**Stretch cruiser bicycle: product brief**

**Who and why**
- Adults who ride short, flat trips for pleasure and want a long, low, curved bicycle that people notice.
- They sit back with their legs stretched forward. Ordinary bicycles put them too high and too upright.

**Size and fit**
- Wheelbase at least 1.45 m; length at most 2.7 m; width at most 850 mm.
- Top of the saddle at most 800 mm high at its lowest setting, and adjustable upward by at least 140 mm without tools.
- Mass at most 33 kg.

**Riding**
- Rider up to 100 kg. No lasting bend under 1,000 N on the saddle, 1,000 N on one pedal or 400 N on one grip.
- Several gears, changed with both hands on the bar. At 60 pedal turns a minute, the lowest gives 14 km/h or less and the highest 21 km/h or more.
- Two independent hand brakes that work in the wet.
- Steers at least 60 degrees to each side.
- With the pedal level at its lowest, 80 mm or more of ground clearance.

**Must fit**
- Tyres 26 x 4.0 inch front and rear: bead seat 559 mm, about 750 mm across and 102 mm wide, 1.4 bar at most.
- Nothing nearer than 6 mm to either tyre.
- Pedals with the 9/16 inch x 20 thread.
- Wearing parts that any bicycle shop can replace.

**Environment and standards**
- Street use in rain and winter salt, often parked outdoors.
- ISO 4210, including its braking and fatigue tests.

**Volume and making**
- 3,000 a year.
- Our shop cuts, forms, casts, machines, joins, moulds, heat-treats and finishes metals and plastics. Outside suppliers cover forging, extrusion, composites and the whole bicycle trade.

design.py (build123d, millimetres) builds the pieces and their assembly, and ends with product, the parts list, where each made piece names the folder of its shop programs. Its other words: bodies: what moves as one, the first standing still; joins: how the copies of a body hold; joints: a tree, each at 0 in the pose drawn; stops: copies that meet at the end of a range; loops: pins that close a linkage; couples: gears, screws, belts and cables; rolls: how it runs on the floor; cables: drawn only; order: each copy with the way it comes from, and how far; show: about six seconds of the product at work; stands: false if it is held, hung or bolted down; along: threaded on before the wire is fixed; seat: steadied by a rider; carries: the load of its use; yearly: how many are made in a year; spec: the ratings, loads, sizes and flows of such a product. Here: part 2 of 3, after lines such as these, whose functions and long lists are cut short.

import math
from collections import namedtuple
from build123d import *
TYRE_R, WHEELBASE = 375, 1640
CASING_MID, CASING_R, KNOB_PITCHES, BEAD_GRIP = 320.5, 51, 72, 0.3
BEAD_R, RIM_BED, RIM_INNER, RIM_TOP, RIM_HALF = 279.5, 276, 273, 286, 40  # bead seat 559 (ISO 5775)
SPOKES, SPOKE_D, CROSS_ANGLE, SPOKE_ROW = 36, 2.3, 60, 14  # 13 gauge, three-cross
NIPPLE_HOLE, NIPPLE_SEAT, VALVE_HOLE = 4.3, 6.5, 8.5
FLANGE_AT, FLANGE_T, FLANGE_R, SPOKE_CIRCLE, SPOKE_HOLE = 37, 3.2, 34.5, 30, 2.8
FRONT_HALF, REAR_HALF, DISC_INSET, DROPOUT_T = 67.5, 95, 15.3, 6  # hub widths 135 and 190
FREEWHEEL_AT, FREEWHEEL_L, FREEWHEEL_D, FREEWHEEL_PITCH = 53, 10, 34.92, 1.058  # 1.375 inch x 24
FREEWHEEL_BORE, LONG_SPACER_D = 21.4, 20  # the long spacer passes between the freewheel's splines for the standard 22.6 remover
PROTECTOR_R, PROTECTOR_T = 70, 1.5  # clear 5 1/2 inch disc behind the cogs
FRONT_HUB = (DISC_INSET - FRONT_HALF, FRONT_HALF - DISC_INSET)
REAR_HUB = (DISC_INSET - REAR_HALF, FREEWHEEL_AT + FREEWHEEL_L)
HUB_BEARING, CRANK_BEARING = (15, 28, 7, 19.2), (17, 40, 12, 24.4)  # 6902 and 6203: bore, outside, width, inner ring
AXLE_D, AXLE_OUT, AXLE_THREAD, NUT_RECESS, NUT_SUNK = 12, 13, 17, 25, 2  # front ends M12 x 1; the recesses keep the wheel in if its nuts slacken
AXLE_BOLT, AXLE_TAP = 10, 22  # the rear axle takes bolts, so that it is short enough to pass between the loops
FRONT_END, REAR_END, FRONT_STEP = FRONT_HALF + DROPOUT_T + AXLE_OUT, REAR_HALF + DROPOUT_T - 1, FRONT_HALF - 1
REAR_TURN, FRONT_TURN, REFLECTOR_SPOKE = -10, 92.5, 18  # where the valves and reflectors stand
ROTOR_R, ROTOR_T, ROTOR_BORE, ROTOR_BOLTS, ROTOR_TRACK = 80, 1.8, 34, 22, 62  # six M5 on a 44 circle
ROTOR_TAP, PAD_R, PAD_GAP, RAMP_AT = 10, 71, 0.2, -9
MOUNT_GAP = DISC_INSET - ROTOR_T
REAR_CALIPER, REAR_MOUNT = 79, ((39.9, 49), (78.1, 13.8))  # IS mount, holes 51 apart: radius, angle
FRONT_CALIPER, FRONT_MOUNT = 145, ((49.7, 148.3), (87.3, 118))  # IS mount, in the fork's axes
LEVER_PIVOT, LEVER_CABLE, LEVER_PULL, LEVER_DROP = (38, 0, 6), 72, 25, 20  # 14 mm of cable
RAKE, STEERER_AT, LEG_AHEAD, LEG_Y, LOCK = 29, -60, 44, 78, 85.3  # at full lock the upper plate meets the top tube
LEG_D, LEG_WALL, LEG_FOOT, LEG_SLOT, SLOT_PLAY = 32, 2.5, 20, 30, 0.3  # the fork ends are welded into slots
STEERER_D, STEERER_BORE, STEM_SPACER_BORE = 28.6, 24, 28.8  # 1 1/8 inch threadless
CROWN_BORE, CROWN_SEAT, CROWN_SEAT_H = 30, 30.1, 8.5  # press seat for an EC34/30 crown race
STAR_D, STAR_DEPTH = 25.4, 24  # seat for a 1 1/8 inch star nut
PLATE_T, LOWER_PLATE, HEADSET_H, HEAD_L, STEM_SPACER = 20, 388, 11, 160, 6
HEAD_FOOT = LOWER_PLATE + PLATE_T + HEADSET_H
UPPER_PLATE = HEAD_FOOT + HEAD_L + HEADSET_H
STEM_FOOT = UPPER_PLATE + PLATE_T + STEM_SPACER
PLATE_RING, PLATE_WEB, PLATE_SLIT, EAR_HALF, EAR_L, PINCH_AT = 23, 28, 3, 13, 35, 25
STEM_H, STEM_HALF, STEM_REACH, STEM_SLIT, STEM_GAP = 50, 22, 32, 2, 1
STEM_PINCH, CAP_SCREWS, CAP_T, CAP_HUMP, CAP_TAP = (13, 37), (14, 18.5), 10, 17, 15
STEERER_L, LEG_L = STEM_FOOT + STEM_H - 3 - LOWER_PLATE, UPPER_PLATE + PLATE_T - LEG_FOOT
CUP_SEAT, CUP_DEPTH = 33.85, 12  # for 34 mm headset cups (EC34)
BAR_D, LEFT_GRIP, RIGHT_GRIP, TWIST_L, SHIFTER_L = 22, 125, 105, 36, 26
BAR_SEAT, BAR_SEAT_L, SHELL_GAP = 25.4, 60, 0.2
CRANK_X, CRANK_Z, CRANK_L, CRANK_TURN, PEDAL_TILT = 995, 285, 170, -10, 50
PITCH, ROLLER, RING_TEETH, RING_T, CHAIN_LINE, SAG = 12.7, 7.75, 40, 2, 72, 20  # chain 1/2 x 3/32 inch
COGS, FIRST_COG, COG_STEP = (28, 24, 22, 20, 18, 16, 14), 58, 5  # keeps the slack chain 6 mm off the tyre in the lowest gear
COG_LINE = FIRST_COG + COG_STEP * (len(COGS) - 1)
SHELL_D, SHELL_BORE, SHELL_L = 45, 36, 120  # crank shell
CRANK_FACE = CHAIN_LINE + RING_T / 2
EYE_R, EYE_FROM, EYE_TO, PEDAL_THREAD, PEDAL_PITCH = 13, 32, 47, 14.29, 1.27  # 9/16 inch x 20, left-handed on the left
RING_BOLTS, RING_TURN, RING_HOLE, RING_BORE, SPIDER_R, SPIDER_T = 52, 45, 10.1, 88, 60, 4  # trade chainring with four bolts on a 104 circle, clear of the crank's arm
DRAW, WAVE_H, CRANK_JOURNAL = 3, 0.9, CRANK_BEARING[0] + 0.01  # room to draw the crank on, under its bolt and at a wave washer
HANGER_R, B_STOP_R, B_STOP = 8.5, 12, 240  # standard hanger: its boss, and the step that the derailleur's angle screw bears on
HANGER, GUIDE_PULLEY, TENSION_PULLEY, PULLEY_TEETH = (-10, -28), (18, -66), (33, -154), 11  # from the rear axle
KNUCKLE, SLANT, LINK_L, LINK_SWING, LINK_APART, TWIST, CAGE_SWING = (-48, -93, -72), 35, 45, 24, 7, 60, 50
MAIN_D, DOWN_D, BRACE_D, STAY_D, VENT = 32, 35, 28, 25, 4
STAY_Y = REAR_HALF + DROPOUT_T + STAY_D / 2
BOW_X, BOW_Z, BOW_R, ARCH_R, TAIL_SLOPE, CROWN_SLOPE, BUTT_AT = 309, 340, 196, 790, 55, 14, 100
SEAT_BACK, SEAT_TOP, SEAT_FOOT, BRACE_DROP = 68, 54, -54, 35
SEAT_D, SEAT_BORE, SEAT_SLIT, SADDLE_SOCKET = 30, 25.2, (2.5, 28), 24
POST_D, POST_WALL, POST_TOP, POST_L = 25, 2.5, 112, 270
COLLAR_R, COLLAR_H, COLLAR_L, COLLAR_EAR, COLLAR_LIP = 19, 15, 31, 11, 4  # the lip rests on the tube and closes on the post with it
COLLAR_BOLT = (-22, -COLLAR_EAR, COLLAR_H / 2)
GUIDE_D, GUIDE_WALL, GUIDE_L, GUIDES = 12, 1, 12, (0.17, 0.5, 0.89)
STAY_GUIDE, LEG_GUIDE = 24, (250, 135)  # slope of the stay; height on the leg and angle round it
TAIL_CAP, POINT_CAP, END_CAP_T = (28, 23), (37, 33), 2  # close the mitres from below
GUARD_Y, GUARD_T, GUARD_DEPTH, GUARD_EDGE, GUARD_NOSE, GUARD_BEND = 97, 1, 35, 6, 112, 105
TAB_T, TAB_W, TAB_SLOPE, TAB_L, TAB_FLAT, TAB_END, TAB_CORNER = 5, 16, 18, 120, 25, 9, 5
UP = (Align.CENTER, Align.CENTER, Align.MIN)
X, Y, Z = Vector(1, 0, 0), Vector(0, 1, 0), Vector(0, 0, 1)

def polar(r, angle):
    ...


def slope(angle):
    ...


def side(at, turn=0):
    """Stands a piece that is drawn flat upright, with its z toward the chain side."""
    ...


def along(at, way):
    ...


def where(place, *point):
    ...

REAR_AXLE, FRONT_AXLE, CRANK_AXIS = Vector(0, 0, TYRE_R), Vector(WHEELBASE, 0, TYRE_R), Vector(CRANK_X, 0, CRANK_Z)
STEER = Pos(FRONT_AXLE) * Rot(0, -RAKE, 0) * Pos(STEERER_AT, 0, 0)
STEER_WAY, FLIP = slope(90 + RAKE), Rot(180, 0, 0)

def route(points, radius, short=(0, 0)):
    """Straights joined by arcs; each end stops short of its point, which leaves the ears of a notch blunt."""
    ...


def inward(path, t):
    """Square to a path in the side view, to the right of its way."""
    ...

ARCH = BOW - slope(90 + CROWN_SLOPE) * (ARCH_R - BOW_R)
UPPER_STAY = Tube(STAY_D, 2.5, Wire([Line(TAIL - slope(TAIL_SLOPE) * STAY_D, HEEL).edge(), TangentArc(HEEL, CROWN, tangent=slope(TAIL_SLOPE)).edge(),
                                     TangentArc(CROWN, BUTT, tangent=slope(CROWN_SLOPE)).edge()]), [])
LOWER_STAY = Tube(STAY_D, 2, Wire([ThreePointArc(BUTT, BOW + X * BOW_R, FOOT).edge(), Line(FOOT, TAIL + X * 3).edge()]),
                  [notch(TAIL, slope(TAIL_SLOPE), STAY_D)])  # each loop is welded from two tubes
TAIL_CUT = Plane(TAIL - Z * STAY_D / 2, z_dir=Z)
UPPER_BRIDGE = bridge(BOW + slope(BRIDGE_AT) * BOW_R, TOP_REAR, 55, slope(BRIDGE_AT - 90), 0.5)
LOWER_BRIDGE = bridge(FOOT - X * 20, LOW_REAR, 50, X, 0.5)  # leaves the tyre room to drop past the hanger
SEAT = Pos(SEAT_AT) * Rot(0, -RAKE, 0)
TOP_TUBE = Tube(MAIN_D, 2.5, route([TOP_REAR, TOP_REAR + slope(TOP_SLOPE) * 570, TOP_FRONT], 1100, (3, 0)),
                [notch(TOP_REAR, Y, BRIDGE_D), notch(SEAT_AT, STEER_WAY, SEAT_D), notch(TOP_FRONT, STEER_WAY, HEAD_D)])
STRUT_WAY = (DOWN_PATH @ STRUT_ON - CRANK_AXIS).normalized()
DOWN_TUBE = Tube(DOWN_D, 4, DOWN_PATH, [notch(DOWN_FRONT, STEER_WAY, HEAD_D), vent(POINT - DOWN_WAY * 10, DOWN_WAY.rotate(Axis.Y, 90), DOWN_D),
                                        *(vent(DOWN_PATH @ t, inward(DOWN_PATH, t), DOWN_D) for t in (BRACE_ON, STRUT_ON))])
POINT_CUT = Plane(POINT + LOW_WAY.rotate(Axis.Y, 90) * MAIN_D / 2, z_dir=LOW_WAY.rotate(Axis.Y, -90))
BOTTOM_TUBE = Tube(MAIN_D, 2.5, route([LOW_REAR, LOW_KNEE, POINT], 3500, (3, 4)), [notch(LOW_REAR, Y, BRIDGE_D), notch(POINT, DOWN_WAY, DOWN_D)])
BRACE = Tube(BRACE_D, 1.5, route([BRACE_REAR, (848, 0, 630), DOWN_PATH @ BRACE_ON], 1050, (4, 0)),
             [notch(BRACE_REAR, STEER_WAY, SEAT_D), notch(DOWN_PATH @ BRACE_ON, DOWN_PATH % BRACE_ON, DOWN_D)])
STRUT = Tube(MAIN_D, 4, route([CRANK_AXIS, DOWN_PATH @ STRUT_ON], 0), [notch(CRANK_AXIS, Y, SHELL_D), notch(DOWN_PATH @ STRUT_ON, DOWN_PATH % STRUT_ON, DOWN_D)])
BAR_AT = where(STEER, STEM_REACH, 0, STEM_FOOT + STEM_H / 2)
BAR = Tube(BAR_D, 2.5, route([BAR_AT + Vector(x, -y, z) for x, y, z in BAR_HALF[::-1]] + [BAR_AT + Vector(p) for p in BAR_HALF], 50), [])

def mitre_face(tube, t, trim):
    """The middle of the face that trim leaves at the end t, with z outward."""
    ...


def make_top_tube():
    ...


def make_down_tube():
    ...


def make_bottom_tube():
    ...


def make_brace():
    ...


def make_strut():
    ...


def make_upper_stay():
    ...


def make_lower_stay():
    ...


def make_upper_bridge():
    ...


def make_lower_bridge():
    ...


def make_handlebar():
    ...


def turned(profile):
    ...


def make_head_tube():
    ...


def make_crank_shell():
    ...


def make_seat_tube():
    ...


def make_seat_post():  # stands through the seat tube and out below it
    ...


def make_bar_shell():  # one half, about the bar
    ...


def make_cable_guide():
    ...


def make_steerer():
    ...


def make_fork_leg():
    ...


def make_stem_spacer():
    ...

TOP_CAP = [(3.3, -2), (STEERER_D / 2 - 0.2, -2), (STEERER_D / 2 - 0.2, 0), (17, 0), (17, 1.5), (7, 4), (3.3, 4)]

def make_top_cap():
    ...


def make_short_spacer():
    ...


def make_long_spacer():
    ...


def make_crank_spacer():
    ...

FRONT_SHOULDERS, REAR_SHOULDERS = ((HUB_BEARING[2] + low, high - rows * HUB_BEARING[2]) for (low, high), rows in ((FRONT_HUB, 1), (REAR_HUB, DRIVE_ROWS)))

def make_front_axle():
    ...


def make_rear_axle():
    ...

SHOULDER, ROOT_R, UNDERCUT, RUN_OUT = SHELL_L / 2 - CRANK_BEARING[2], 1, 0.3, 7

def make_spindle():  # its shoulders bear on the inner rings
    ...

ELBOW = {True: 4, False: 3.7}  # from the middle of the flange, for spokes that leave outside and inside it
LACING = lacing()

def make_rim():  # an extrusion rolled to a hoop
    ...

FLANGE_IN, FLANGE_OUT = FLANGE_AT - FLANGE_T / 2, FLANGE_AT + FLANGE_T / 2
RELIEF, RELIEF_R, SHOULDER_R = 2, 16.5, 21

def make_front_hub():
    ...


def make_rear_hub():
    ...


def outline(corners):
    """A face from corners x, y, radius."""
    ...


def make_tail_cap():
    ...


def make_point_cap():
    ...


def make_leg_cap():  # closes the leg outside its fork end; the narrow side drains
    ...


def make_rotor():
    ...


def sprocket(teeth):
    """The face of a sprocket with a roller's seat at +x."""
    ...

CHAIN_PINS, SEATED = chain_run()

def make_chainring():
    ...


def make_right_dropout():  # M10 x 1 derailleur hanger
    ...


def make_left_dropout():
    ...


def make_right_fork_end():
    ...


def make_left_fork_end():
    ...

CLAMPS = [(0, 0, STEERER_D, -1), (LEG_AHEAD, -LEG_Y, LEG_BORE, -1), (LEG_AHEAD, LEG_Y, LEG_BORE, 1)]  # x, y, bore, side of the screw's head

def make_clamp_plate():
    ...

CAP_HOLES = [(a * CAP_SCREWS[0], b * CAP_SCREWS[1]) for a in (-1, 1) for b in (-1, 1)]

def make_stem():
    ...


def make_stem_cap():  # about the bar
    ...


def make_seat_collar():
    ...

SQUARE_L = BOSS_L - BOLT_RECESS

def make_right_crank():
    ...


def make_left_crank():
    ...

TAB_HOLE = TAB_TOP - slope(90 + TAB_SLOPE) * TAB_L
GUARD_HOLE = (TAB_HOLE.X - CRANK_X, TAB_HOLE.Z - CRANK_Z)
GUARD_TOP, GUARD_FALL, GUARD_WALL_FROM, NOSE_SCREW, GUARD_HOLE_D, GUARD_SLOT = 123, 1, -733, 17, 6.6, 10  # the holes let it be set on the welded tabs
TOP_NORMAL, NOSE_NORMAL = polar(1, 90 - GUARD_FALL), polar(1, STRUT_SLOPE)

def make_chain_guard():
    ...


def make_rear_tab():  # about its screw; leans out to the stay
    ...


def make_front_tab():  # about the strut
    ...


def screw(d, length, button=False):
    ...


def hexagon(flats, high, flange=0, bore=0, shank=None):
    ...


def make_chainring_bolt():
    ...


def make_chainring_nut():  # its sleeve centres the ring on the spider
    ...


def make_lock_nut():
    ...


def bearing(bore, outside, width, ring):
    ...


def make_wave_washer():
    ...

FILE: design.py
def make_tyre():
    mid, knobs, step = Vector(CASING_MID, 0), [], 360 / KNOB_PITCHES
    with BuildPart() as tyre:
        with BuildSketch(Plane.XZ):
            with BuildLine():
                for r, bead in ((CASING_R, RIM_HALF - 2.5), (CASING_R - 3, RIM_HALF - 7)):
                    ThreePointArc((RIM_TOP, -bead), mid + X * r, (RIM_TOP, bead))
                for s in (-1, 1):
                    Polyline((RIM_TOP, s * (RIM_HALF - 2.5)), (BEAD_R - BEAD_GRIP, s * (RIM_HALF - 2.5)), (BEAD_R - BEAD_GRIP, s * (RIM_HALF - 7)), (RIM_TOP, s * (RIM_HALF - 7)))
            make_face()
        revolve(axis=Axis.Z)
        for row, angle in enumerate(range(-60, 61, 15)):
            section = Plane.XZ * Pos(mid) * Rot(0, 0, angle) * Pos(TYRE_R - CASING_MID - 2.5, 0) * Face.make_rect(5, 9)
            knob = Solid.revolve(section, 0.4 * step, Axis.Z)
            knobs += [knob.rotate(Axis.Z, step * (k + row % 2 / 2 + 0.05)) for k in range(KNOB_PITCHES)]
        add(knobs)
    return tyre.part

def make_inner_tube():
    with BuildPart() as tube:
        for inset, mode in ((0, Mode.ADD), (1.5, Mode.SUBTRACT)):
            with BuildSketch(Plane.XZ):
                with Locations((CASING_MID, 0)):
                    Circle(CASING_R - 3.1 - inset)
                split(bisect_by=Plane.YZ.offset(RIM_BED + 2 + inset))
            revolve(axis=Axis.Z, mode=mode)
        with Locations(along((RIM_BED + 3, 0, 0), -X)):
            Cylinder(4, 36, align=UP)  # car valve with its cap
    return tube.part


def make_rim_strip():
    band = turned([(RIM_BED + 1.2, -28), (RIM_BED + 2, -28), (RIM_BED + 2, 28), (RIM_BED + 1.2, 28)])
    with BuildPart() as strip:
        add(band)
        with Locations(along((RIM_BED, 0, 0), X)):
            Cylinder(VALVE_HOLE / 2, 12, mode=Mode.SUBTRACT)
    return strip.part


def spoke_line(outer):
    spoke = next(s for s in LACING if s.outer == outer)
    return route([(0, 0, -FLANGE_T / 2), (0, 0, ELBOW[outer]), spoke.hub.to_local_coords(spoke.nipple.origin)], 2.2, (0, 1))


def spoke(outer):
    path = spoke_line(outer)
    with BuildPart() as part:
        with BuildSketch(Plane.XY.offset(-FLANGE_T / 2)):
            Circle(SPOKE_D / 2)
        sweep(path=path)
        with Locations((0, 0, -FLANGE_T / 2 - 1.2)):
            Cone(1.4, 2.1, 1.2, align=UP)
    return part.part


def make_nipple():
    return turned([(SPOKE_D / 2, -14), (2, -14), (2, 2 - NIPPLE_SEAT / 2), (NIPPLE_SEAT / 2, 0), (2.5, 0.7), (SPOKE_D / 2, 0.7)])


def make_reflector():  # about the spoke that it clips to
    with BuildPart() as reflector:
        with BuildSketch(Plane.XZ):
            SlotArc(Edge.make_three_point_arc((-27, -2), (0, 0), (27, -2)), 30)
        extrude(amount=4, both=True)
        chamfer(reflector.edges().group_by(Axis.Y)[0] + reflector.edges().group_by(Axis.Y)[-1], 1.5)
        with BuildSketch(), Locations((0, -3)):
            SlotCenterToCenter(6, SPOKE_D, rotation=90)
        extrude(amount=20, both=True, mode=Mode.SUBTRACT)
    return reflector.part


def make_spoke_protector():  # keeps a chain that is shifted past the largest cog out of the spokes
    neck, back = SHOULDER_R + PROTECTOR_T, FREEWHEEL_AT - PROTECTOR_T
    disc = turned([(SHOULDER_R, FLANGE_OUT + 2), (SHOULDER_R + 0.8, FLANGE_OUT), (neck, FLANGE_OUT), (neck, back), (PROTECTOR_R, back), (PROTECTOR_R, FREEWHEEL_AT), (SHOULDER_R, FREEWHEEL_AT)])
    with BuildPart() as protector:
        add(disc)
        with Locations((0, 0, FLANGE_OUT)), PolarLocations(SHOULDER_R, 6):
            Box(4 * PROTECTOR_T, 2, back - FLANGE_OUT, align=UP, mode=Mode.SUBTRACT)  # six fingers spring onto the hub
    return protector.part


# The freewheel's body is screwed on the hub, and the cogs run on it
RACE = [(18.5, FREEWHEEL_AT), (18.5, FREEWHEEL_AT + 2), (19.5, FREEWHEEL_AT + 2), (19.5, COG_LINE - 2), (16, COG_LINE - 2), (16, COG_LINE + 2)]


def make_freewheel_body():
    return turned([(FREEWHEEL_D / 2, FREEWHEEL_AT), *RACE, (FREEWHEEL_BORE / 2, COG_LINE + 2), (FREEWHEEL_BORE / 2, REAR_HUB[1] + 1), (FREEWHEEL_D / 2, REAR_HUB[1] + 1)])


def make_freewheel():
    (near, _), *race, (far, top) = [(r + 0.05, z + 0.05 * s) for (r, z), s in zip(RACE, (0, -1, -1, 1, 1, 0))]
    body = turned([(near, FREEWHEEL_AT + 0.5), *race, (far, top), (22, top), (22, FREEWHEEL_AT + 0.5)])
    with BuildPart() as freewheel:
        add(body)
        for k, teeth in enumerate(COGS):
            with BuildSketch(Plane.XY.offset(FIRST_COG + k * COG_STEP)):
                add(sprocket(teeth))
                Circle(21, mode=Mode.SUBTRACT)
            extrude(amount=0.9, both=True)
    return freewheel.part


def make_chain():
    links = []
    for inside, pin in ((1.2, ROLLER), (2.3, 3.6)):  # inner link, outer link
        with BuildPart() as link:
            with BuildSketch(Plane.XY.offset(inside)):
                Rectangle(PITCH, 5.5)
                with GridLocations(PITCH, 0, 2, 1):
                    Circle(4.1)
            extrude(amount=1)
            with GridLocations(PITCH, 0, 2, 1):
                Cylinder(pin / 2, inside + 1, align=UP)
                if pin == ROLLER:
                    Cylinder(1.85, 8, mode=Mode.SUBTRACT)
            mirror(about=Plane.XY)
        links.append(link.solid())
    steps = zip(CHAIN_PINS, CHAIN_PINS[1:] + CHAIN_PINS[:1])
    return Part(Compound([links[k % 2].moved(Plane((p + q) / 2, q - p, (q - p).cross(Z.cross(q - p))).location) for k, (p, q) in enumerate(steps)]).wrapped)


# Derailleur, in the rear axle's side view; its parallelogram swings about a slanted axis
LINKAGE = Pos(KNUCKLE[0], KNUCKLE[2], -KNUCKLE[1]) * Rot(-90 - SLANT, 0, 0)
LINK_END, HANGER_FACE = polar(LINK_L, -LINK_SWING), REAR_HALF + DROPOUT_T


def clevis(place):
    with BuildPart() as part:
        with Locations(place * Pos(-5, 0, 0)):
            Box(22, 25, 22)
        fillet(part.edges(), 2.5)
        with Locations(place * Pos(10, 0, 0)):
            Box(31, 50, 14.2, mode=Mode.SUBTRACT)
        with Locations(*(place * Pos(0, s * LINK_APART, 0) for s in (-1, 1))):
            Cylinder(2, 23.5)
    return part.part


def make_derailleur_bracket():
    arm, fork = outline([(2, -19, 9), (-44, -24, 20), (-70, -58, 6), (-57, -68, 2), (-52, -50, 8), (-36, -42, 12), (-2, -42, 9)]), clevis(LINKAGE)
    with BuildPart() as bracket:
        extrude(arm.moved(Pos(0, 0, HANGER_FACE)), 8, dir=Z)
        add(fork)
        with Locations((*HANGER, REAR_HALF)):
            Cylinder(5, DROPOUT_T + 8, align=UP)
        with Locations((*HANGER, HANGER_FACE)):
            Cylinder(7.5, 11, align=UP)  # mounting bolt
        with Locations(Pos(*HANGER, HANGER_FACE - 3) * along(polar(B_STOP_R - 1.5, B_STOP), polar(1, B_STOP - 90))):
            Cylinder(1.5, 16, align=UP)  # angle screw
        with Locations(Pos(*HANGER, HANGER_FACE - 5.5) * Rot(0, 0, B_STOP) * Pos(B_STOP_R - 1.5, -9)):
            Box(5.5, 6, 6, align=UP)
        with Locations(*(LINKAGE * along((-16, y, z), -X) for y, z in ((-6, 4), (0, 4)))):
            Cylinder(2, 10)  # limit screws
        with Locations(LINKAGE * along((-14, 8, -7), -X)):
            Cylinder(4, 14, align=UP)  # cable adjuster
    return bracket.part


def make_derailleur_link():
    with BuildPart() as link:
        with BuildSketch():
            with Locations((LINK_L / 2, 0)):
                SlotCenterToCenter(LINK_L, 10)
            with Locations((0, 0), (LINK_L, 0)):
                Circle(2.05, mode=Mode.SUBTRACT)
        extrude(amount=7, both=True)
    return link.part


def make_derailleur_knuckle():
    fork, barrel = clevis(LINKAGE * Pos(LINK_END) * Rot(0, 0, 180)), turned([(0, 32), (13, 32), (13, 7.6), (4.05, 7.6), (4.05, 19.9), (5.05, 19.9), (5.05, 23.1), (0, 23.1)])
    with BuildPart() as knuckle:
        add(fork)
        with Locations((*GUIDE_PULLEY, COG_LINE)):
            Cylinder(13, 2 * 7.6, mode=Mode.SUBTRACT)
            add(barrel)  # holds the cage's spring
    return knuckle.part


def make_derailleur_cage():
    guide, tension, pivot = Vector(GUIDE_PULLEY), Vector(TENSION_PULLEY), turned([(0, 5), (4, 5), (4, 20), (5, 20), (5, 23), (0, 23)])
    with BuildPart() as cage:
        with BuildSketch(Plane.XY.offset(COG_LINE + 4.5), Plane.XY.offset(COG_LINE - 6)):
            SlotArc(Edge.make_three_point_arc(guide, (guide + tension) / 2 + X * 5, tension), 22)
            with Locations(tension):
                Circle(19)
            with Locations(tension + Vector(-13, -13)):
                SlotCenterToCenter(26, 15, rotation=45)
        extrude(amount=1.5)
        with Locations(guide + Z * COG_LINE, tension + Z * COG_LINE):
            Cylinder(3, 15)
        with Locations(guide + Z * COG_LINE):
            add(pivot)
    return cage.part


def make_pulley():
    with BuildPart() as pulley:
        extrude(sprocket(PULLEY_TEETH), 1, both=True)
        Cylinder(9, 8.8)
        Hole(3.05)
    return pulley.part


# Calipers, about the axle with the pads on +x; the rotor lies from z = 0 up
def caliper(angle, mount):
    holes = [polar(r, a - angle) for r, a in mount]
    with BuildPart() as body:
        with BuildSketch(Plane.XY.offset(-12.5)):
            with Locations((PAD_R, 0)):
                Circle(17)
            with Locations((PAD_R + 14, 0)):
                RectangleRounded(26, 32, 6)
        extrude(amount=24)
        with BuildSketch(Plane.XY.offset(-12.5)):
            for a, b in ((holes[0], X * PAD_R), (holes[1], X * PAD_R), (Vector(108, -24), Vector(88, -8))):
                SlotCenterPoint((a + b) / 2, a, 12)
        extrude(amount=9)
        with Locations(*(h - Z * MOUNT_GAP for h in holes)):
            Cylinder(6.5, 10.5, align=UP)
            Cylinder(3, 10.5, align=UP, mode=Mode.SUBTRACT)
        with Locations(along((108, -27, -14), Y)):
            Cylinder(4.5, 18)  # cable adjuster
        with Locations((0, 0, ROTOR_T / 2)):
            Cylinder(ROTOR_R + 2, ROTOR_T + 2.4, mode=Mode.SUBTRACT)
        with Locations((PAD_R, 0, ROTOR_T + PAD_GAP)):
            Cylinder(9, 11, align=UP)  # fixed pad and its adjuster
        with Locations((PAD_R, 0, -MOUNT_GAP)):
            Cylinder(9.05, MOUNT_GAP, align=UP, mode=Mode.SUBTRACT)
        with Locations((PAD_R, 0, RAMP_AT - 0.05)):
            Cylinder(12.1, 3, align=UP, mode=Mode.SUBTRACT)
    return body.part


def make_caliper_arm():  # with its piston and pad
    tip = Vector(108 - PAD_R, 18)
    with BuildPart() as arm:
        with BuildSketch(Plane.XY.offset(-MOUNT_GAP)):
            Circle(9)
            SlotCenterPoint(tip / 2, tip, 12)
        extrude(amount=-3)
        with Locations((0, 0, -MOUNT_GAP)):
            Cylinder(9, MOUNT_GAP - PAD_GAP, align=UP)
        with Locations((0, 0, RAMP_AT)):
            Cylinder(12, 2, align=UP)  # the ball ramp's plate
        with Locations(Z * -(MOUNT_GAP + 3), tip - Z * (MOUNT_GAP + 3)):
            Cylinder(4.5, 4.5)
    return arm.part


# Controls, about the bar with z toward its end
LEVER_EAR = 8
LEVER_PINCH = along((-18, LEVER_EAR, 0), Y)

def make_lever_body():
    block = outline([(8, -7, 0), (30, -7, 6), (62, -24, 3), (80, -24, 4), (80, -8, 4), (46, 14, 6), (30, 14, 3), (28, 7, 1), (8, 7, 0)])
    with BuildPart() as body:
        extrude(Plane.XZ * block, 8, both=True)
        with Locations((56, 0, 12)):
            Box(56, 8.2, 32, mode=Mode.SUBTRACT)
        Cylinder(15, 14)
        with Locations((-17, 0, 0)):
            Box(12, 2 * LEVER_EAR, 12)
        Hole(BAR_D / 2)
        Box(30, 2, 14, align=(Align.MAX, Align.CENTER, Align.CENTER), mode=Mode.SUBTRACT)
        with Locations(LEVER_PINCH):
            Cylinder(2.5, 4 * LEVER_EAR, mode=Mode.SUBTRACT)
            Cylinder(2.75, 2 * LEVER_EAR, mode=Mode.SUBTRACT)
        with Locations(along(LEVER_PIVOT, Y)):
            Cylinder(2.5, 18)
        with Locations(along((LEVER_CABLE, 0, -22), -Z)):
            Cylinder(4.5, 26, align=UP)  # cable adjuster
    return body.part


def make_lever_blade():
    face = outline([(31, -1, 6), (50, -4, 0), (76, -4, 0), (73, 38, 40), (74, 102, 60), (88, 134, 3), (80, 138, 3), (66, 103, 60), (62, 40, 30), (52, 18, 10), (31, 13, 6)])
    with BuildPart() as blade:
        extrude(Plane.XZ * face, 4, both=True)
        with Locations(along(LEVER_PIVOT, Y)):
            Cylinder(2.55, 10, mode=Mode.SUBTRACT)
    return blade.part


def grip(length):
    r = BAR_D / 2 - 0.3  # stretched over the bar
    return turned([(r, -length), (16.5, -length), (16.5, 4 - length), (15, 6 - length), (16, -length / 2), (15, -10), (17, -8), (17, 1), (14, 4), (0, 4), (0, 0), (r, 0)])


def make_twist_grip():
    ribs = [(r, z) for k in range(4) for r, z in ((23.5 - 2 * k, 8 * k + 1), (23.5 - 2 * k, 8 * k + 5), (21 - 2 * k, 8 * k + 7))]
    return turned([(BAR_D / 2 + 0.1, 0), (22, 0), *ribs, (16, TWIST_L - 0.2), (BAR_D / 2 + 0.1, TWIST_L - 0.2)])


def make_shifter():
    with BuildPart() as housing:
        Cylinder(25, SHIFTER_L, align=UP)
        fillet(housing.edges().sort_by(Axis.Z)[0], 10)
        with Locations(along((5, 17, 15), (1, 0, -0.35))):
            Cone(8, 5, 55, align=UP)  # cable outlet
        Hole(BAR_D / 2)
    return housing.part


def make_pedal():
    with BuildPart() as pedal:
        with BuildSketch(Plane.XZ):
            with Locations((0, 58)):
                RectangleRounded(96, 88, 14)
            with Locations((0, 58)), GridLocations(47, 39, 2, 2):
                RectangleRounded(31, 31, 6, mode=Mode.SUBTRACT)
        extrude(amount=11, both=True)
        with Locations(*(along((x, 0, z), Y) for x in (-43.5, 43.5) for z in (32, 49, 67, 84))):
            Cylinder(2, 26)  # studs
        with Locations((0, 0, 10)):
            Cylinder(10, 94, align=UP)
            Cylinder(5.55, 85, align=UP, mode=Mode.SUBTRACT)
    return pedal.part


def make_pedal_spindle():
    body = turned([(0, -12), (PEDAL_THREAD / 2, -12), (PEDAL_THREAD / 2, 0), (9, 0), (9, 9.9), (5.5, 9.9), (5.5, 94.9), (0, 94.9)])
    with BuildPart() as spindle:
        add(body)
        with Locations((0, 10, 5), (0, -10, 5)):
            Box(20, 5, 7, mode=Mode.SUBTRACT)  # 15 across the flats
    return spindle.part


SADDLE = [(-130, 40, 42, 66), (-122, 78, 28, 76), (-100, 106, 14, 82), (-70, 118, 8, 82), (-30, 112, 6, 76), (10, 76, 9, 70), (50, 46, 17, 70),
          (90, 35, 27, 74), (120, 29, 35, 75), (134, 19, 43, 70), (139, 8, 52, 62)]  # from the post's top: x, half width, bottom, top
SADDLE_BOLT, SADDLE_EAR = along((-19, 0, -14), Y), 24


SADDLE_SEAM = [(-25, 78), (-55, 84), (-85, 72), (-104, 40), (-109, 0)]  # half of the crease round the seat panel


def saddle_form():
    with BuildPart() as saddle:
        for x, half, low, high in SADDLE:
            with BuildSketch(Plane.YZ.offset(x)):
                with BuildLine():
                    ring = [polar(1, a) for a in range(-90, 270, 30)]
                    Spline(*((half * math.copysign(abs(p.X) ** 0.7, p.X), (low + high) / 2 + (high - low) / 2 * math.copysign(abs(p.Y) ** 0.7, p.Y)) for p in ring), periodic=True)
                make_face()
        loft()
    return saddle.part

def make_saddle():
    form, plan = saddle_form(), SADDLE_SEAM + [(x, -y) for x, y in SADDLE_SEAM[-2::-1]]
    rough = Edge.make_spline([Vector(p) for p in plan])
    seam = Edge.make_spline([form.find_intersection_points(Axis(rough @ (k / 24) + Z * 200, -Z))[0][0] + Z * 0.5 for k in range(25)])
    with BuildPart() as saddle:
        add(form)
        with BuildSketch(Plane(seam @ 0, z_dir=seam % 0)):
            Circle(2)
        sweep(path=seam, mode=Mode.SUBTRACT)
    return saddle.part


def make_saddle_frame():  # pan, rails, bumpers and clamp
    bumper, saddle = turned([(0, -40), (4, -39), (6, -30), (13, -20), (13, -12), (18, -6), (19, 25), (0, 25)]), saddle_form()
    pan = outline([(-124, -45, 10), (-100, -98, 10), (-35, -102, 10), (40, -25, 0), (115, -12, 5), (115, 12, 5), (40, 25, 0), (-35, 102, 10), (-100, 98, 10), (-124, 45, 10)])
    with BuildPart() as frame:
        extrude(pan, 48, dir=Z)
        add(saddle.moved(Pos(0, 0, -3)), mode=Mode.INTERSECT)  # the pan under the foam
        for s in (-1, 1):
            path = route([(-62, s * 62, -14), (-28, s * 20, -8), (34, s * 20, -2), (95, s * 10, 45)], 15)
            with BuildSketch(Plane(path @ 0, z_dir=path % 0)):
                Circle(3.5)
            sweep(path=path)
            with Locations((-62, s * 62, 0)):
                add(bumper)
        with Locations(Rot(0, -RAKE, 0) * Pos(0, 0, -SADDLE_SOCKET)):
            Cylinder(16.5, SADDLE_SOCKET + 3, align=UP)
        with Locations(SADDLE_BOLT):
            Cylinder(10, 2 * SADDLE_EAR)
            Hole(4.2)
        with Locations(Rot(0, -RAKE, 0) * Pos(0, 0, -40)):
            Cylinder(POST_D / 2, 40, align=UP, mode=Mode.SUBTRACT)
            Box(40, PLATE_SLIT, 45, align=(Align.MAX, Align.CENTER, Align.MIN), mode=Mode.SUBTRACT)
        add(saddle, mode=Mode.SUBTRACT)
    return frame.part


def make_seat_lever():
    face = outline([(-6, -6, 5), (12, -5, 8), (48, -6, 4), (48, 6, 4), (12, 5, 8), (-6, 6, 5)])
    with BuildPart() as lever:
        extrude(face.moved(Pos(0, 0, 9)), 6, dir=Z)
        Cylinder(5.8, 14, align=UP)  # cam and its washer
        with Locations((0, 0, -2 * COLLAR_EAR)):
            Cylinder(3, 2 * COLLAR_EAR, align=UP)
    return lever.part


# Places
REAR, FRONT, CRANK = side(REAR_AXLE, REAR_TURN), side(FRONT_AXLE, FRONT_TURN), side(CRANK_AXIS, CRANK_TURN)
REAR_SIDE, FORK_SIDE = side(REAR_AXLE), side(FRONT_AXLE, RAKE)
WHEELS = [(REAR, REAR_HUB, REAR_HALF), (FRONT, FRONT_HUB, FRONT_HALF)]
ENDS = [Location(), Rot(0, 180, 0)]  # the chain side and the other
CRANKS = [CRANK * end * Pos(0, 0, CRANK_FACE) for end in ENDS]
PEDALS = [c * Pos(CRANK_L, 0, EYE_TO) for c in CRANKS]
CALIPERS = [REAR_SIDE * Rot(0, 0, REAR_CALIPER) * Pos(0, 0, REAR_HUB[0] - ROTOR_T), FORK_SIDE * Rot(0, 0, FRONT_CALIPER) * Pos(0, 0, FRONT_HUB[0] - ROTOR_T)]
BAR_ENDS = [Plane(BAR.path @ t, (way := BAR.path % t * s).cross(Z) * s, way).location for t, s in ((0, -1), (1, 1))]
LEVERS = [end * Pos(0, 0, -at - 8) * Rot(0, 0, drop) for end, at, drop in zip(BAR_ENDS, (RIGHT_GRIP + TWIST_L + SHIFTER_L, LEFT_GRIP), (-LEVER_DROP, LEVER_DROP))]
SHIFTER = BAR_ENDS[0] * Pos(0, 0, -RIGHT_GRIP - TWIST_L - SHIFTER_L)
STEM, SADDLE_AT, GUARD = STEER * Pos(0, 0, STEM_FOOT), Pos(where(SEAT, 0, 0, POST_TOP)), side(CRANK_AXIS - Y * GUARD_Y)
COLLAR = SEAT * Pos(0, 0, SEAT_TOP + COLLAR_LIP - COLLAR_H)
HEADSETS = [STEER * Pos(0, 0, HEAD_FOOT) * FLIP, STEER * Pos(0, 0, HEAD_FOOT + HEAD_L)]
PLATES = [STEER * Pos(0, 0, z) for z in (LOWER_PLATE, UPPER_PLATE)]
LEGS = [STEER * Pos(LEG_AHEAD, s * LEG_Y, LEG_FOOT) * Rot(0, 0, 90 - 90 * s) for s in (-1, 1)]
GUIDES_AT = [(TOP_TUBE.path @ t + inward(TOP_TUBE.path, t) * (MAIN_D + GUIDE_D) / 2, TOP_TUBE.path % t) for t in GUIDES]
STAY_GUIDES = [(ARCH + slope(90 + STAY_GUIDE) * ARCH_R + Y * s * (STAY_Y - (STAY_D + GUIDE_D) / 2), slope(STAY_GUIDE)) for s in (-1, 1)]
LEG_GUIDE_AT = STEER * Pos(LEG_AHEAD, LEG_Y, LEG_GUIDE[0]) * Pos(polar((LEG_D + GUIDE_D) / 2, LEG_GUIDE[1]))
PULLEYS = [REAR_SIDE * Pos(*p, COG_LINE) * Rot(0, 0, a) for p, a in zip((GUIDE_PULLEY, TENSION_PULLEY), SEATED[2:])]
LINKS = [REAR_SIDE * LINKAGE * Pos(0, s * LINK_APART, 0) * Rot(0, 0, -LINK_SWING) for s in (-1, 1)]

if __name__ == "__main__":
    def laid(tube, y=0):
        return Pos(tube.path @ 0 + Y * y)

    upper_stay, lower_stay, guide, leg, plate = make_upper_stay(), make_lower_stay(), make_cable_guide(), make_fork_leg(), make_clamp_plate()
    tail_cap, leg_cap, bar_shell, wave_washer = make_tail_cap(), make_leg_cap(), make_bar_shell(), make_wave_washer()
    rim, tyre, inner_tube, strip, rotor, nipple = make_rim(), make_tyre(), make_inner_tube(), make_rim_strip(), make_rotor(), make_nipple()
    outer_spoke, inner_spoke, reflector, spacer, crank_spacer = spoke(True), spoke(False), make_reflector(), make_short_spacer(), make_crank_spacer()
    (hub_inner, hub_outer), (crank_inner, crank_outer) = bearing(*HUB_BEARING), bearing(*CRANK_BEARING)
    hub_seats = [wheel * Pos(0, 0, z) for wheel, ends, _ in WHEELS for z in (ends[0], ends[1] - HUB_BEARING[2])] + [REAR * Pos(0, 0, REAR_SHOULDERS[1])]
    cup = turned([(15, -CUP_DEPTH + 1), (17, -CUP_DEPTH + 1), (17, 0), (22.5, 0), (22.5, 8), (20, 8), (20, 2), (15, 2)])
    crown_race, race = (turned([(bore / 2, 2), (19.95, 2), (19.95, 8.3), (22.5, 8.3), (21, HEADSET_H), (bore / 2, HEADSET_H)]) for bore in (CROWN_BORE, STEERER_D))
    star_nut = turned([(3, 0), *((STAR_D / 2 + 0.04, z) for z in (0, 2)), (5, 2), (5, 10), *((STAR_D / 2 + 0.04, z) for z in (10, 12)), (3, 12)])
    plug = turned([(0, 4), (12, 3), (LEG_D / 2, 1.5), (LEG_D / 2, 0), (LEG_D / 2 - LEG_WALL + 0.4, 0), (LEG_D / 2 - LEG_WALL + 0.4, -12), (11, -12), (11, 0), (0, 0)])
    pedal, lever_body, blade, arm, link, pulley = make_pedal(), make_lever_body(), make_lever_blade(), make_caliper_arm(), make_derailleur_link(), make_pulley()
    m6x25, m6x16, m5x16, m5x10, m5x6 = screw(6, 25), screw(6, 16), screw(5, 16), screw(5, 10, True), screw(5, 6, True)
    ring_bolt, ring_nut = make_chainring_bolt(), make_chainring_nut()
    axle_nut, axle_bolt, crank_bolt = hexagon(18, 12, 24, bore=AXLE_D), hexagon(15, 9.2, 22.3, shank=(AXLE_BOLT, 20)), hexagon(13, 8, 18, shank=(8, 20))
    assembly = Compound(children=[
        STEER * Pos(0, 0, HEAD_FOOT) * make_head_tube(),  # Head tube-1
        laid(TOP_TUBE) * make_top_tube(),  # Top tube-1
        laid(DOWN_TUBE) * make_down_tube(),  # Down tube-1
        laid(BOTTOM_TUBE) * make_bottom_tube(),  # Bottom tube-1
        laid(BRACE) * make_brace(),  # Brace-1
        laid(STRUT) * make_strut(),  # Strut-1
        CRANK * make_crank_shell(),  # Crank shell-1
        SEAT * Pos(0, 0, SEAT_FOOT) * make_seat_tube(),  # Seat tube-1
        laid(UPPER_BRIDGE) * make_upper_bridge(),  # Upper bridge-1
        laid(LOWER_BRIDGE) * make_lower_bridge(),  # Lower bridge-1
        *[laid(UPPER_STAY, s * STAY_Y) * upper_stay for s in (-1, 1)],  # Upper stay
        *[laid(LOWER_STAY, s * STAY_Y) * lower_stay for s in (-1, 1)],  # Lower stay
        REAR_SIDE * Pos(0, 0, REAR_HALF) * make_right_dropout(),  # Right dropout-1
        REAR_SIDE * Pos(0, 0, -HANGER_FACE) * make_left_dropout(),  # Left dropout-1
        *[along(at - way * GUIDE_L / 2, way) * guide for at, way in GUIDES_AT + STAY_GUIDES],  # Cable guide
        *[Pos(Y * s * STAY_Y) * mitre_face(UPPER_STAY, 0, TAIL_CUT) * tail_cap for s in (-1, 1)],  # Tail cap
        mitre_face(DOWN_TUBE, 1, POINT_CUT) * make_point_cap(),  # Point cap-1
        side(TAB_HOLE - Y * (GUARD_Y - GUARD_T), 90 + TAB_SLOPE) * make_rear_tab(),  # Rear tab-1
        Plane(CRANK_AXIS + STRUT_WAY * (GUARD_NOSE - GUARD_T), -Y, STRUT_WAY).location * make_front_tab(),  # Front tab-1
        GUARD * make_chain_guard(),  # Chain guard-1
        *[GUARD * place * m5x6 for place in (Pos(GUARD_HOLE), along(NOSE_NORMAL * GUARD_NOSE - Z * NOSE_SCREW, NOSE_NORMAL))],  # Guard screw
        COLLAR * make_seat_collar(),  # Seat collar-1
        COLLAR * side(COLLAR_BOLT, 135) * make_seat_lever(),  # Seat lever-1
        SEAT * Pos(0, 0, POST_TOP - POST_L) * make_seat_post(),  # Seat post-1
        SADDLE_AT * make_saddle(),  # Saddle-1
        SADDLE_AT * make_saddle_frame(),  # Saddle frame-1
        SADDLE_AT * SADDLE_BOLT * Pos(0, 0, SADDLE_EAR) * hexagon(13, 5.3, shank=(8, 60)),  # Saddle bolt-1
        SADDLE_AT * SADDLE_BOLT * FLIP * Pos(0, 0, SADDLE_EAR) * make_lock_nut(),  # Saddle nut-1
        *[place * cup for place in HEADSETS],  # Headset cup
        HEADSETS[0] * crown_race,  # Crown race-1
        HEADSETS[1] * race,  # Headset race-1
        PLATES[0] * make_steerer(),  # Steerer-1
        *[place * plate for place in PLATES],  # Clamp plate
        *[place * leg for place in LEGS],  # Fork leg
        *[place * Pos(0, 0, LEG_L) * plug for place in LEGS],  # Leg plug
        *[place * Pos(0, 0, -END_CAP_T) * leg_cap for place in LEGS],  # Leg cap
        LEG_GUIDE_AT * guide,  # Leg guide-1
        FORK_SIDE * Pos(0, 0, FRONT_HALF) * make_right_fork_end(),  # Right fork end-1
        FORK_SIDE * Pos(0, 0, -FRONT_HALF - DROPOUT_T) * make_left_fork_end(),  # Left fork end-1

        *[place * along((x - PINCH_AT, y + head * EAR_HALF, PLATE_T / 2), Y * head) * m6x25 for place in PLATES for x, y, _, head in CLAMPS],  # Plate screw
        STEM * Pos(0, 0, -STEM_SPACER) * make_stem_spacer(),  # Stem spacer-1
        STEM * make_stem(),  # Stem-1
        *[STEM * along((-PINCH_AT, -EAR_HALF, z), -Y) * m6x25 for z in STEM_PINCH],  # Stem screw
        side(BAR_AT, RAKE) * make_stem_cap(),  # Stem cap-1
        *[STEM * along((STEM_REACH + STEM_GAP + CAP_T, y, STEM_H / 2 + z), X) * m6x25 for y, z in CAP_HOLES],  # Cap screw
        STEM * Pos(0, 0, STEM_H - 24) * star_nut,  # Star nut-1
        STEM * Pos(0, 0, STEM_H) * make_top_cap(),  # Top cap-1
        STEM * Pos(0, 0, STEM_H + TOP_CAP[-1][1]) * screw(6, 30, True),  # Top screw-1
        laid(BAR) * make_handlebar(),  # Handlebar-1
        *[side(BAR_AT, RAKE + s * 90) * Pos(0, 0, -BAR_SEAT_L / 2) * bar_shell for s in (1, -1)],  # Bar shell
        BAR_ENDS[0] * grip(RIGHT_GRIP),  # Right grip-1
        BAR_ENDS[1] * grip(LEFT_GRIP),  # Left grip-1
        SHIFTER * make_shifter(),  # Shifter-1
        SHIFTER * Pos(0, 0, SHIFTER_L) * make_twist_grip(),  # Twist grip-1
        *[place * lever_body for place in LEVERS],  # Lever body
        *[place * blade for place in LEVERS],  # Lever blade
        *[place * LEVER_PINCH * m5x16 for place in LEVERS],  # Lever screw
        REAR * make_rear_hub(),  # Rear hub-1
        FRONT * make_front_hub(),  # Front hub-1
        REAR * make_rear_axle(),  # Rear axle-1
        FRONT * make_front_axle(),  # Front axle-1
        *[place * hub_inner for place in hub_seats],  # Hub bearing inner
        *[place * hub_outer for place in hub_seats],  # Hub bearing outer
        *[wheel * end * Pos(0, 0, -half) * spacer for wheel, end, half in ((REAR, ENDS[0], REAR_HALF), (FRONT, ENDS[0], FRONT_HALF), (FRONT, ENDS[1], FRONT_HALF))],  # Short spacer
        REAR * ENDS[1] * Pos(0, 0, -REAR_HALF) * make_long_spacer(),  # Long spacer-1
        *[REAR * end * Pos(0, 0, REAR_HALF + DROPOUT_T) * axle_bolt for end in ENDS],  # Axle bolt
        *[FRONT * end * Pos(0, 0, FRONT_HALF + DROPOUT_T - NUT_SUNK) * axle_nut for end in ENDS],  # Axle nut
        *[wheel * rim for wheel in (REAR, FRONT)],  # Rim
        *[wheel * s.hub.location * outer_spoke for wheel in (REAR, FRONT) for s in LACING if s.outer],  # Outer spoke

        *[wheel * s.hub.location * inner_spoke for wheel in (REAR, FRONT) for s in LACING if not s.outer],  # Inner spoke
        *[wheel * s.nipple.location * nipple for wheel in (REAR, FRONT) for s in LACING],  # Nipple
        *[wheel * strip for wheel in (REAR, FRONT)],  # Rim strip
        *[wheel * inner_tube for wheel in (REAR, FRONT)],  # Inner tube
        *[side(axle_at, -90 / KNOB_PITCHES) * tyre for axle_at in (REAR_AXLE, FRONT_AXLE)],  # Tyre
        *[wheel * LACING[REFLECTOR_SPOKE].nipple.location * Pos(0, 0, -83) * reflector for wheel in (REAR, FRONT)],  # Reflector
        *[wheel * Pos(0, 0, ends[0] - ROTOR_T) * rotor for wheel, ends, _ in WHEELS],  # Rotor
        *[wheel * Pos(polar(ROTOR_BOLTS, 60 * k) + Z * (ends[0] - ROTOR_T)) * FLIP * m5x10 for wheel, ends, _ in WHEELS for k in range(6)],  # Rotor screw
        CALIPERS[0] * caliper(REAR_CALIPER, REAR_MOUNT),  # Rear caliper-1
        CALIPERS[1] * caliper(FRONT_CALIPER, FRONT_MOUNT),  # Front caliper-1
        CALIPERS[0] * Pos(PAD_R, 0, 0) * arm,  # Rear caliper arm-1
        CALIPERS[1] * Pos(PAD_R, 0, 0) * arm,  # Front caliper arm-1
        *[place * Pos(polar(*h) - Z * (half + DROPOUT_T)) * FLIP * m6x16 for place, mount, half in ((REAR_SIDE, REAR_MOUNT, REAR_HALF), (FORK_SIDE, FRONT_MOUNT, FRONT_HALF)) for h in mount],  # Caliper screw
        CRANK * make_spindle(),  # Spindle-1
        *[CRANK * end * Pos(0, 0, SHOULDER) * crank_inner for end in ENDS],  # Crank bearing inner
        *[CRANK * end * Pos(0, 0, SHOULDER) * crank_outer for end in ENDS],  # Crank bearing outer
        *[CRANK * end * Pos(0, 0, SHELL_L / 2) * wave_washer for end in ENDS],  # Wave washer
        *[CRANK * end * Pos(0, 0, SHELL_L / 2 + WAVE_H) * crank_spacer for end in ENDS],  # Crank spacer
        CRANKS[0] * make_right_crank(),  # Right crank-1
        CRANKS[1] * make_left_crank(),  # Left crank-1
        *[place * Pos(0, 0, SQUARE_L) * crank_bolt for place in CRANKS],  # Crank bolt
        CRANKS[0] * Pos(0, 0, -RING_T) * make_chainring(),  # Chainring-1
        *[CRANKS[0] * Pos(polar(RING_BOLTS, 90 * k + RING_TURN) + Z * SPIDER_T) * ring_bolt for k in range(4)],  # Chainring bolt
        *[CRANKS[0] * Pos(polar(RING_BOLTS, 90 * k + RING_TURN) - Z * RING_T) * FLIP * ring_nut for k in range(4)],  # Chainring nut
        PEDALS[0] * make_pedal_spindle(),  # Right pedal spindle-1
        PEDALS[1] * make_pedal_spindle(),  # Left pedal spindle-1
        PEDALS[0] * Rot(0, 0, -CRANK_TURN) * pedal,  # Right pedal-1
        PEDALS[1] * Rot(0, 0, -PEDAL_TILT) * pedal,  # Left pedal-1
        REAR * make_spoke_protector(),  # Spoke protector-1
        REAR * make_freewheel_body(),  # Freewheel body-1
        side(REAR_AXLE, SEATED[1]) * make_freewheel(),  # Freewheel-1
        REAR_SIDE * make_chain(),  # Chain-1
        REAR_SIDE * make_derailleur_bracket(),  # Derailleur bracket-1
        *[place * link for place in LINKS],  # Derailleur link
        REAR_SIDE * make_derailleur_knuckle(),  # Derailleur knuckle-1
        REAR_SIDE * make_derailleur_cage(),  # Derailleur cage-1
        *[place * pulley for place in PULLEYS],  # Pulley
    ])


def copies(name, *numbers):
    return [f"{name}-{k}" for k in numbers]


def made(name, material, finish, **more):
    return {name: {"folder": name.lower().replace(" ", "_"), "material": material, "finish": finish, **more}}


def bought(name, unit, material, finish, grams, **more):
    return {name: {"bought": unit, "material": material, "finish": finish, "grams": grams, **more}}


def thread(male, d, pitch, start, end):
    return {"male": male, "d": d, "pitch": pitch, "from": list(start), "to": list(end)}


def put(names, way=None, travel=40, **more):
    return {"put": names if isinstance(names, list) else [names], **({"from": way, "travel": travel} if way else {}), **more}


def group(name, *steps):
    return {"group": name, "steps": list(steps)}


def z_way(place):
    return Plane(place).z_dir


def hinge(name, on, moves, place, **more):
    return {"name": name, "type": "hinge", "on": on, "moves": moves, "at": place.position, "axis": z_way(place), **more}


def lead(body, place, point, way):
    return [body, where(place, *point), where(place, *way) - place.position]


TUBE_STEEL, CHROMOLY, ALLOY, WINE, BLACK = "structural steel S355", "alloy steel 42CrMo4", "aluminium 6061-T6", "#4a1026 paint", "black paint"
FRAME = ["Head tube", "Top tube", "Down tube", "Bottom tube", "Brace", "Strut", "Crank shell", "Seat tube", "Upper bridge", "Lower bridge", "Upper stay", "Lower stay",
         "Right dropout", "Left dropout", "Cable guide", "Rear tab", "Front tab", "Tail cap", "Point cap"]
TYRE_SET, DERAILLEUR, HEADSET = "tyre 26 x 4.0 with inner tube and rim strip, 1.4 bar", "rear derailleur, 7-speed, with return and cage springs", "threadless headset 1 1/8 inch, EC34"
FREEWHEEL = "screw-on freewheel with ratchet, 7-speed, 14 to 28 teeth"
RING_BOLT_SET = "chainring bolt M8 x 0.75 with sleeve nut, for a single ring"
SHIFTER_UNIT, LEVER_UNIT, SADDLE_UNIT = "twist shifter, 7 detents, with clamp screw", "long-pull brake lever with return spring", "cruiser saddle with pan, rails, bumpers and clamp"
PIECES = [
    *(made(name, TUBE_STEEL, WINE) for name in FRAME), made("Chain guard", "steel DC01", WINE), made("Leg guide", TUBE_STEEL, BLACK, folder="cable_guide"),
    *(made(name, TUBE_STEEL, BLACK) for name in ("Fork leg", "Leg cap", "Right fork end", "Left fork end", "Bar shell", "Seat post")), made("Handlebar", "alloy steel 25CrMo4", BLACK), made("Steerer", TUBE_STEEL, "zinc steel"),
    *(made(name, ALLOY, BLACK) for name in ("Clamp plate", "Seat collar", "Stem", "Stem spacer", "Top cap", "Rim", "Front hub")), made("Stem cap", ALLOY, "aluminium"),
    made("Rear hub", ALLOY, BLACK, threads=[thread(True, FREEWHEEL_D, FREEWHEEL_PITCH, (0, 0, FREEWHEEL_AT + RELIEF), (0, 0, REAR_HUB[1]))]), made("Rotor", "stainless steel 420", "stainless steel"),
    *(made(name, ALLOY, "#2b2026 paint") for name in ("Right crank", "Left crank")),
    made("Spindle", CHROMOLY, "blackened steel"),
    made("Front axle", CHROMOLY, "blackened steel", threads=[thread(True, AXLE_D, 1, Z * s * (FRONT_END - AXLE_THREAD), Z * s * FRONT_END) for s in (-1, 1)]),
    made("Rear axle", CHROMOLY, "blackened steel"),
    *(made(name, TUBE_STEEL, "zinc steel") for name in ("Short spacer", "Long spacer", "Crank spacer")),
    # The rotor, caliper and guard screws and the chainring and crank bolts go in with thread-locker
    {name: {"bought": size} for name, size in (("Guard screw", "ISO7380 M5x6"), ("Rotor screw", "ISO7380 M5x10"), ("Top screw", "ISO7380 M6x30"),
                                               ("Plate screw", "ISO4762 M6x25"), ("Stem screw", "ISO4762 M6x25"), ("Cap screw", "ISO4762 M6x25"), ("Caliper screw", "ISO4762 M6x16"),
                                               ("Lever screw", "ISO4762 M5x16"), ("Saddle bolt", "ISO4017 M8x60"), ("Saddle nut", "ISO7040 M8"))},
    *(bought(f"{name} bearing {ring}", f"ball bearing {size}-2RS, sealed both sides", "bearing steel 100Cr6", "bright steel", grams)
      for name, size, weights in (("Hub", 6902, (5, 11)), ("Crank", 6203, (20, 45))) for ring, grams in zip(("inner", "outer"), weights)),
    bought("Axle nut", "axle nut M12 x 1 with serrated flange", "steel", "zinc steel", 19, threads=[thread(False, AXLE_D, 1, (0, 0, 0), (0, 0, 12))]),
    bought("Axle bolt", "hex flange bolt M10 x 20, class 8.8, zinc plated, DIN 6921", "steel, class 8.8", "zinc steel", 28, threads=[thread(True, AXLE_BOLT, 1.5, (0, 0, 0), (0, 0, -20))]),
    bought("Wave washer", "wave spring washer 17 x 24 x 0.25, for 17 mm shaft, 30 N", "spring steel", "bright steel", 0.4, flexible=True),  # 1.7 high when free
    bought("Crank bolt", "flange bolt M8 x 20", "steel", "zinc steel", 17, threads=[thread(True, 8, 1.25, (0, 0, 0), (0, 0, -20))]),
    bought("Chainring", f"chainring {RING_TEETH} teeth for 3/32 inch chain, four bolts on a 104 mm circle", "aluminium", BLACK, 60),
    bought("Chainring bolt", RING_BOLT_SET, "steel", "blackened steel", 3, threads=[thread(True, 8, 0.75, (0, 0, 0), (0, 0, -5.5))]),
    bought("Chainring nut", RING_BOLT_SET, "steel", "blackened steel", 2, threads=[thread(False, 8, 0.75, (0, 0, -5), (0, 0, 1.5))]),
    bought("Star nut", "star nut M6 for a 1 1/8 inch steerer", "steel", "zinc steel", 8, threads=[thread(False, 6, 1, (0, 0, 0), (0, 0, 12))]),
    bought("Leg plug", "push-in plug for tube 32 x 2.5", "rubber", "black rubber", 6),
    bought("Headset cup", HEADSET, "steel", BLACK, 40), bought("Headset race", HEADSET, "steel", BLACK, 25), bought("Crown race", "crown race 30.0 of an EC34/30 headset", "steel", BLACK, 25),
    bought("Seat lever", "quick-release bolt M6 with cam lever", "steel", BLACK, 35, threads=[thread(True, 6, 1, (0, 0, -8), (0, 0, -2 * COLLAR_EAR))]),
    bought("Saddle", SADDLE_UNIT, "foam", "#3a222b leather", 500), bought("Saddle frame", SADDLE_UNIT, "steel", BLACK, 400),
    bought("Right grip", "handlebar grip 22 x 105", "rubber", "#2e1c24 rubber", 45), bought("Left grip", "handlebar grip 22 x 125", "rubber", "#2e1c24 rubber", 55),
    bought("Shifter", SHIFTER_UNIT, "PA6-GF30", "#2e1c24 plastic", 55), bought("Twist grip", SHIFTER_UNIT, "PA6", "#2e1c24 plastic", 35),
    bought("Lever body", LEVER_UNIT, "aluminium", BLACK, 60, threads=[thread(False, 5, 0.8, *(where(LEVER_PINCH, 0, 0, z) for z in (-LEVER_EAR - 1, -2 * LEVER_EAR)))]),
    bought("Lever blade", LEVER_UNIT, "aluminium", "aluminium", 38),
    bought("Tyre", TYRE_SET, "rubber", "#241a20 rubber", 1700), bought("Inner tube", TYRE_SET, "butyl rubber", "black rubber", 480, flexible=True),
    bought("Rim strip", TYRE_SET, "rubber", "black rubber", 70, flexible=True),
    *(bought(name, f"spoke 13 gauge, laced with its head {head}", "steel", "blackened steel", 9, flexible=True, threads=[thread(True, SPOKE_D, 0.45, path @ 1, path @ 1 - path % 1 * 10)])
      for name, head, path in (("Outer spoke", "inside", spoke_line(True)), ("Inner spoke", "outside", spoke_line(False)))),
    bought("Nipple", "spoke nipple 13 gauge", "brass", "nickel", 1.2, threads=[thread(False, SPOKE_D, 0.45, (0, 0, -14), (0, 0, 0.7))]),
    bought("Reflector", "clip-on spoke reflector", "acrylic", "#c5d2ee plastic", 18),
    *(part for end, mount, angle in (("Rear", REAR_MOUNT, REAR_CALIPER), ("Front", FRONT_MOUNT, FRONT_CALIPER))
      for unit in [f"cable disc caliper with return spring and {end.lower()} IS adapter, 160"]
      for part in (bought(f"{end} caliper", unit, "aluminium", BLACK, 150, threads=[thread(False, 6, 1, h - Z * MOUNT_GAP, h - Z * 3) for h in (polar(r, a - angle) for r, a in mount)]),
                   bought(f"{end} caliper arm", unit, "steel", BLACK, 45))),
    *(part for hand in ("Right", "Left") for unit in [f"platform pedal 9/16 inch, {hand.lower()}-hand thread"]
      for part in (bought(f"{hand} pedal", unit, "PP", "#2b2026 plastic", 100),
                   bought(f"{hand} pedal spindle", unit, "steel", "blackened steel", 95, threads=[thread(True, PEDAL_THREAD, PEDAL_PITCH, (0, 0, 0), (0, 0, -12))]))),
    bought("Spoke protector", "clip-on spoke protector 5 1/2 inch", "PP", "clear", 21),
    bought("Freewheel", FREEWHEEL, "steel", "#4d3a28 paint", 350),
    bought("Freewheel body", FREEWHEEL, "steel", "blackened steel", 120, threads=[thread(False, FREEWHEEL_D, FREEWHEEL_PITCH, (0, 0, FREEWHEEL_AT), (0, 0, REAR_HUB[1] + 1))]),
    bought("Chain", f"bicycle chain 1/2 x 3/32 inch, {len(CHAIN_PINS)} links", "steel", "blackened steel", 560, flexible=True),
    bought("Derailleur bracket", DERAILLEUR, "steel", BLACK, 110, threads=[thread(True, 10, 1, (*HANGER, HANGER_FACE), (*HANGER, REAR_HALF))]),
    bought("Derailleur link", DERAILLEUR, "steel", "grey steel", 25), bought("Derailleur knuckle", DERAILLEUR, "steel", BLACK, 60),
    bought("Derailleur cage", DERAILLEUR, "steel", BLACK, 70), bought("Pulley", DERAILLEUR, "acetal (POM)", "black plastic", 7),
]


def spokes_of(w):
    """The names of one wheel's spokes, in the order of its nipples."""
    return [f"{'Outer' if s.outer else 'Inner'} spoke-{w * SPOKES // 2 + sum(t.outer == s.outer for t in LACING[:k + 1])}" for k, s in enumerate(LACING)]


HUB_RINGS = [(1, 5, 2), (3, 4)]  # each wheel's bearings, from the rotor's side
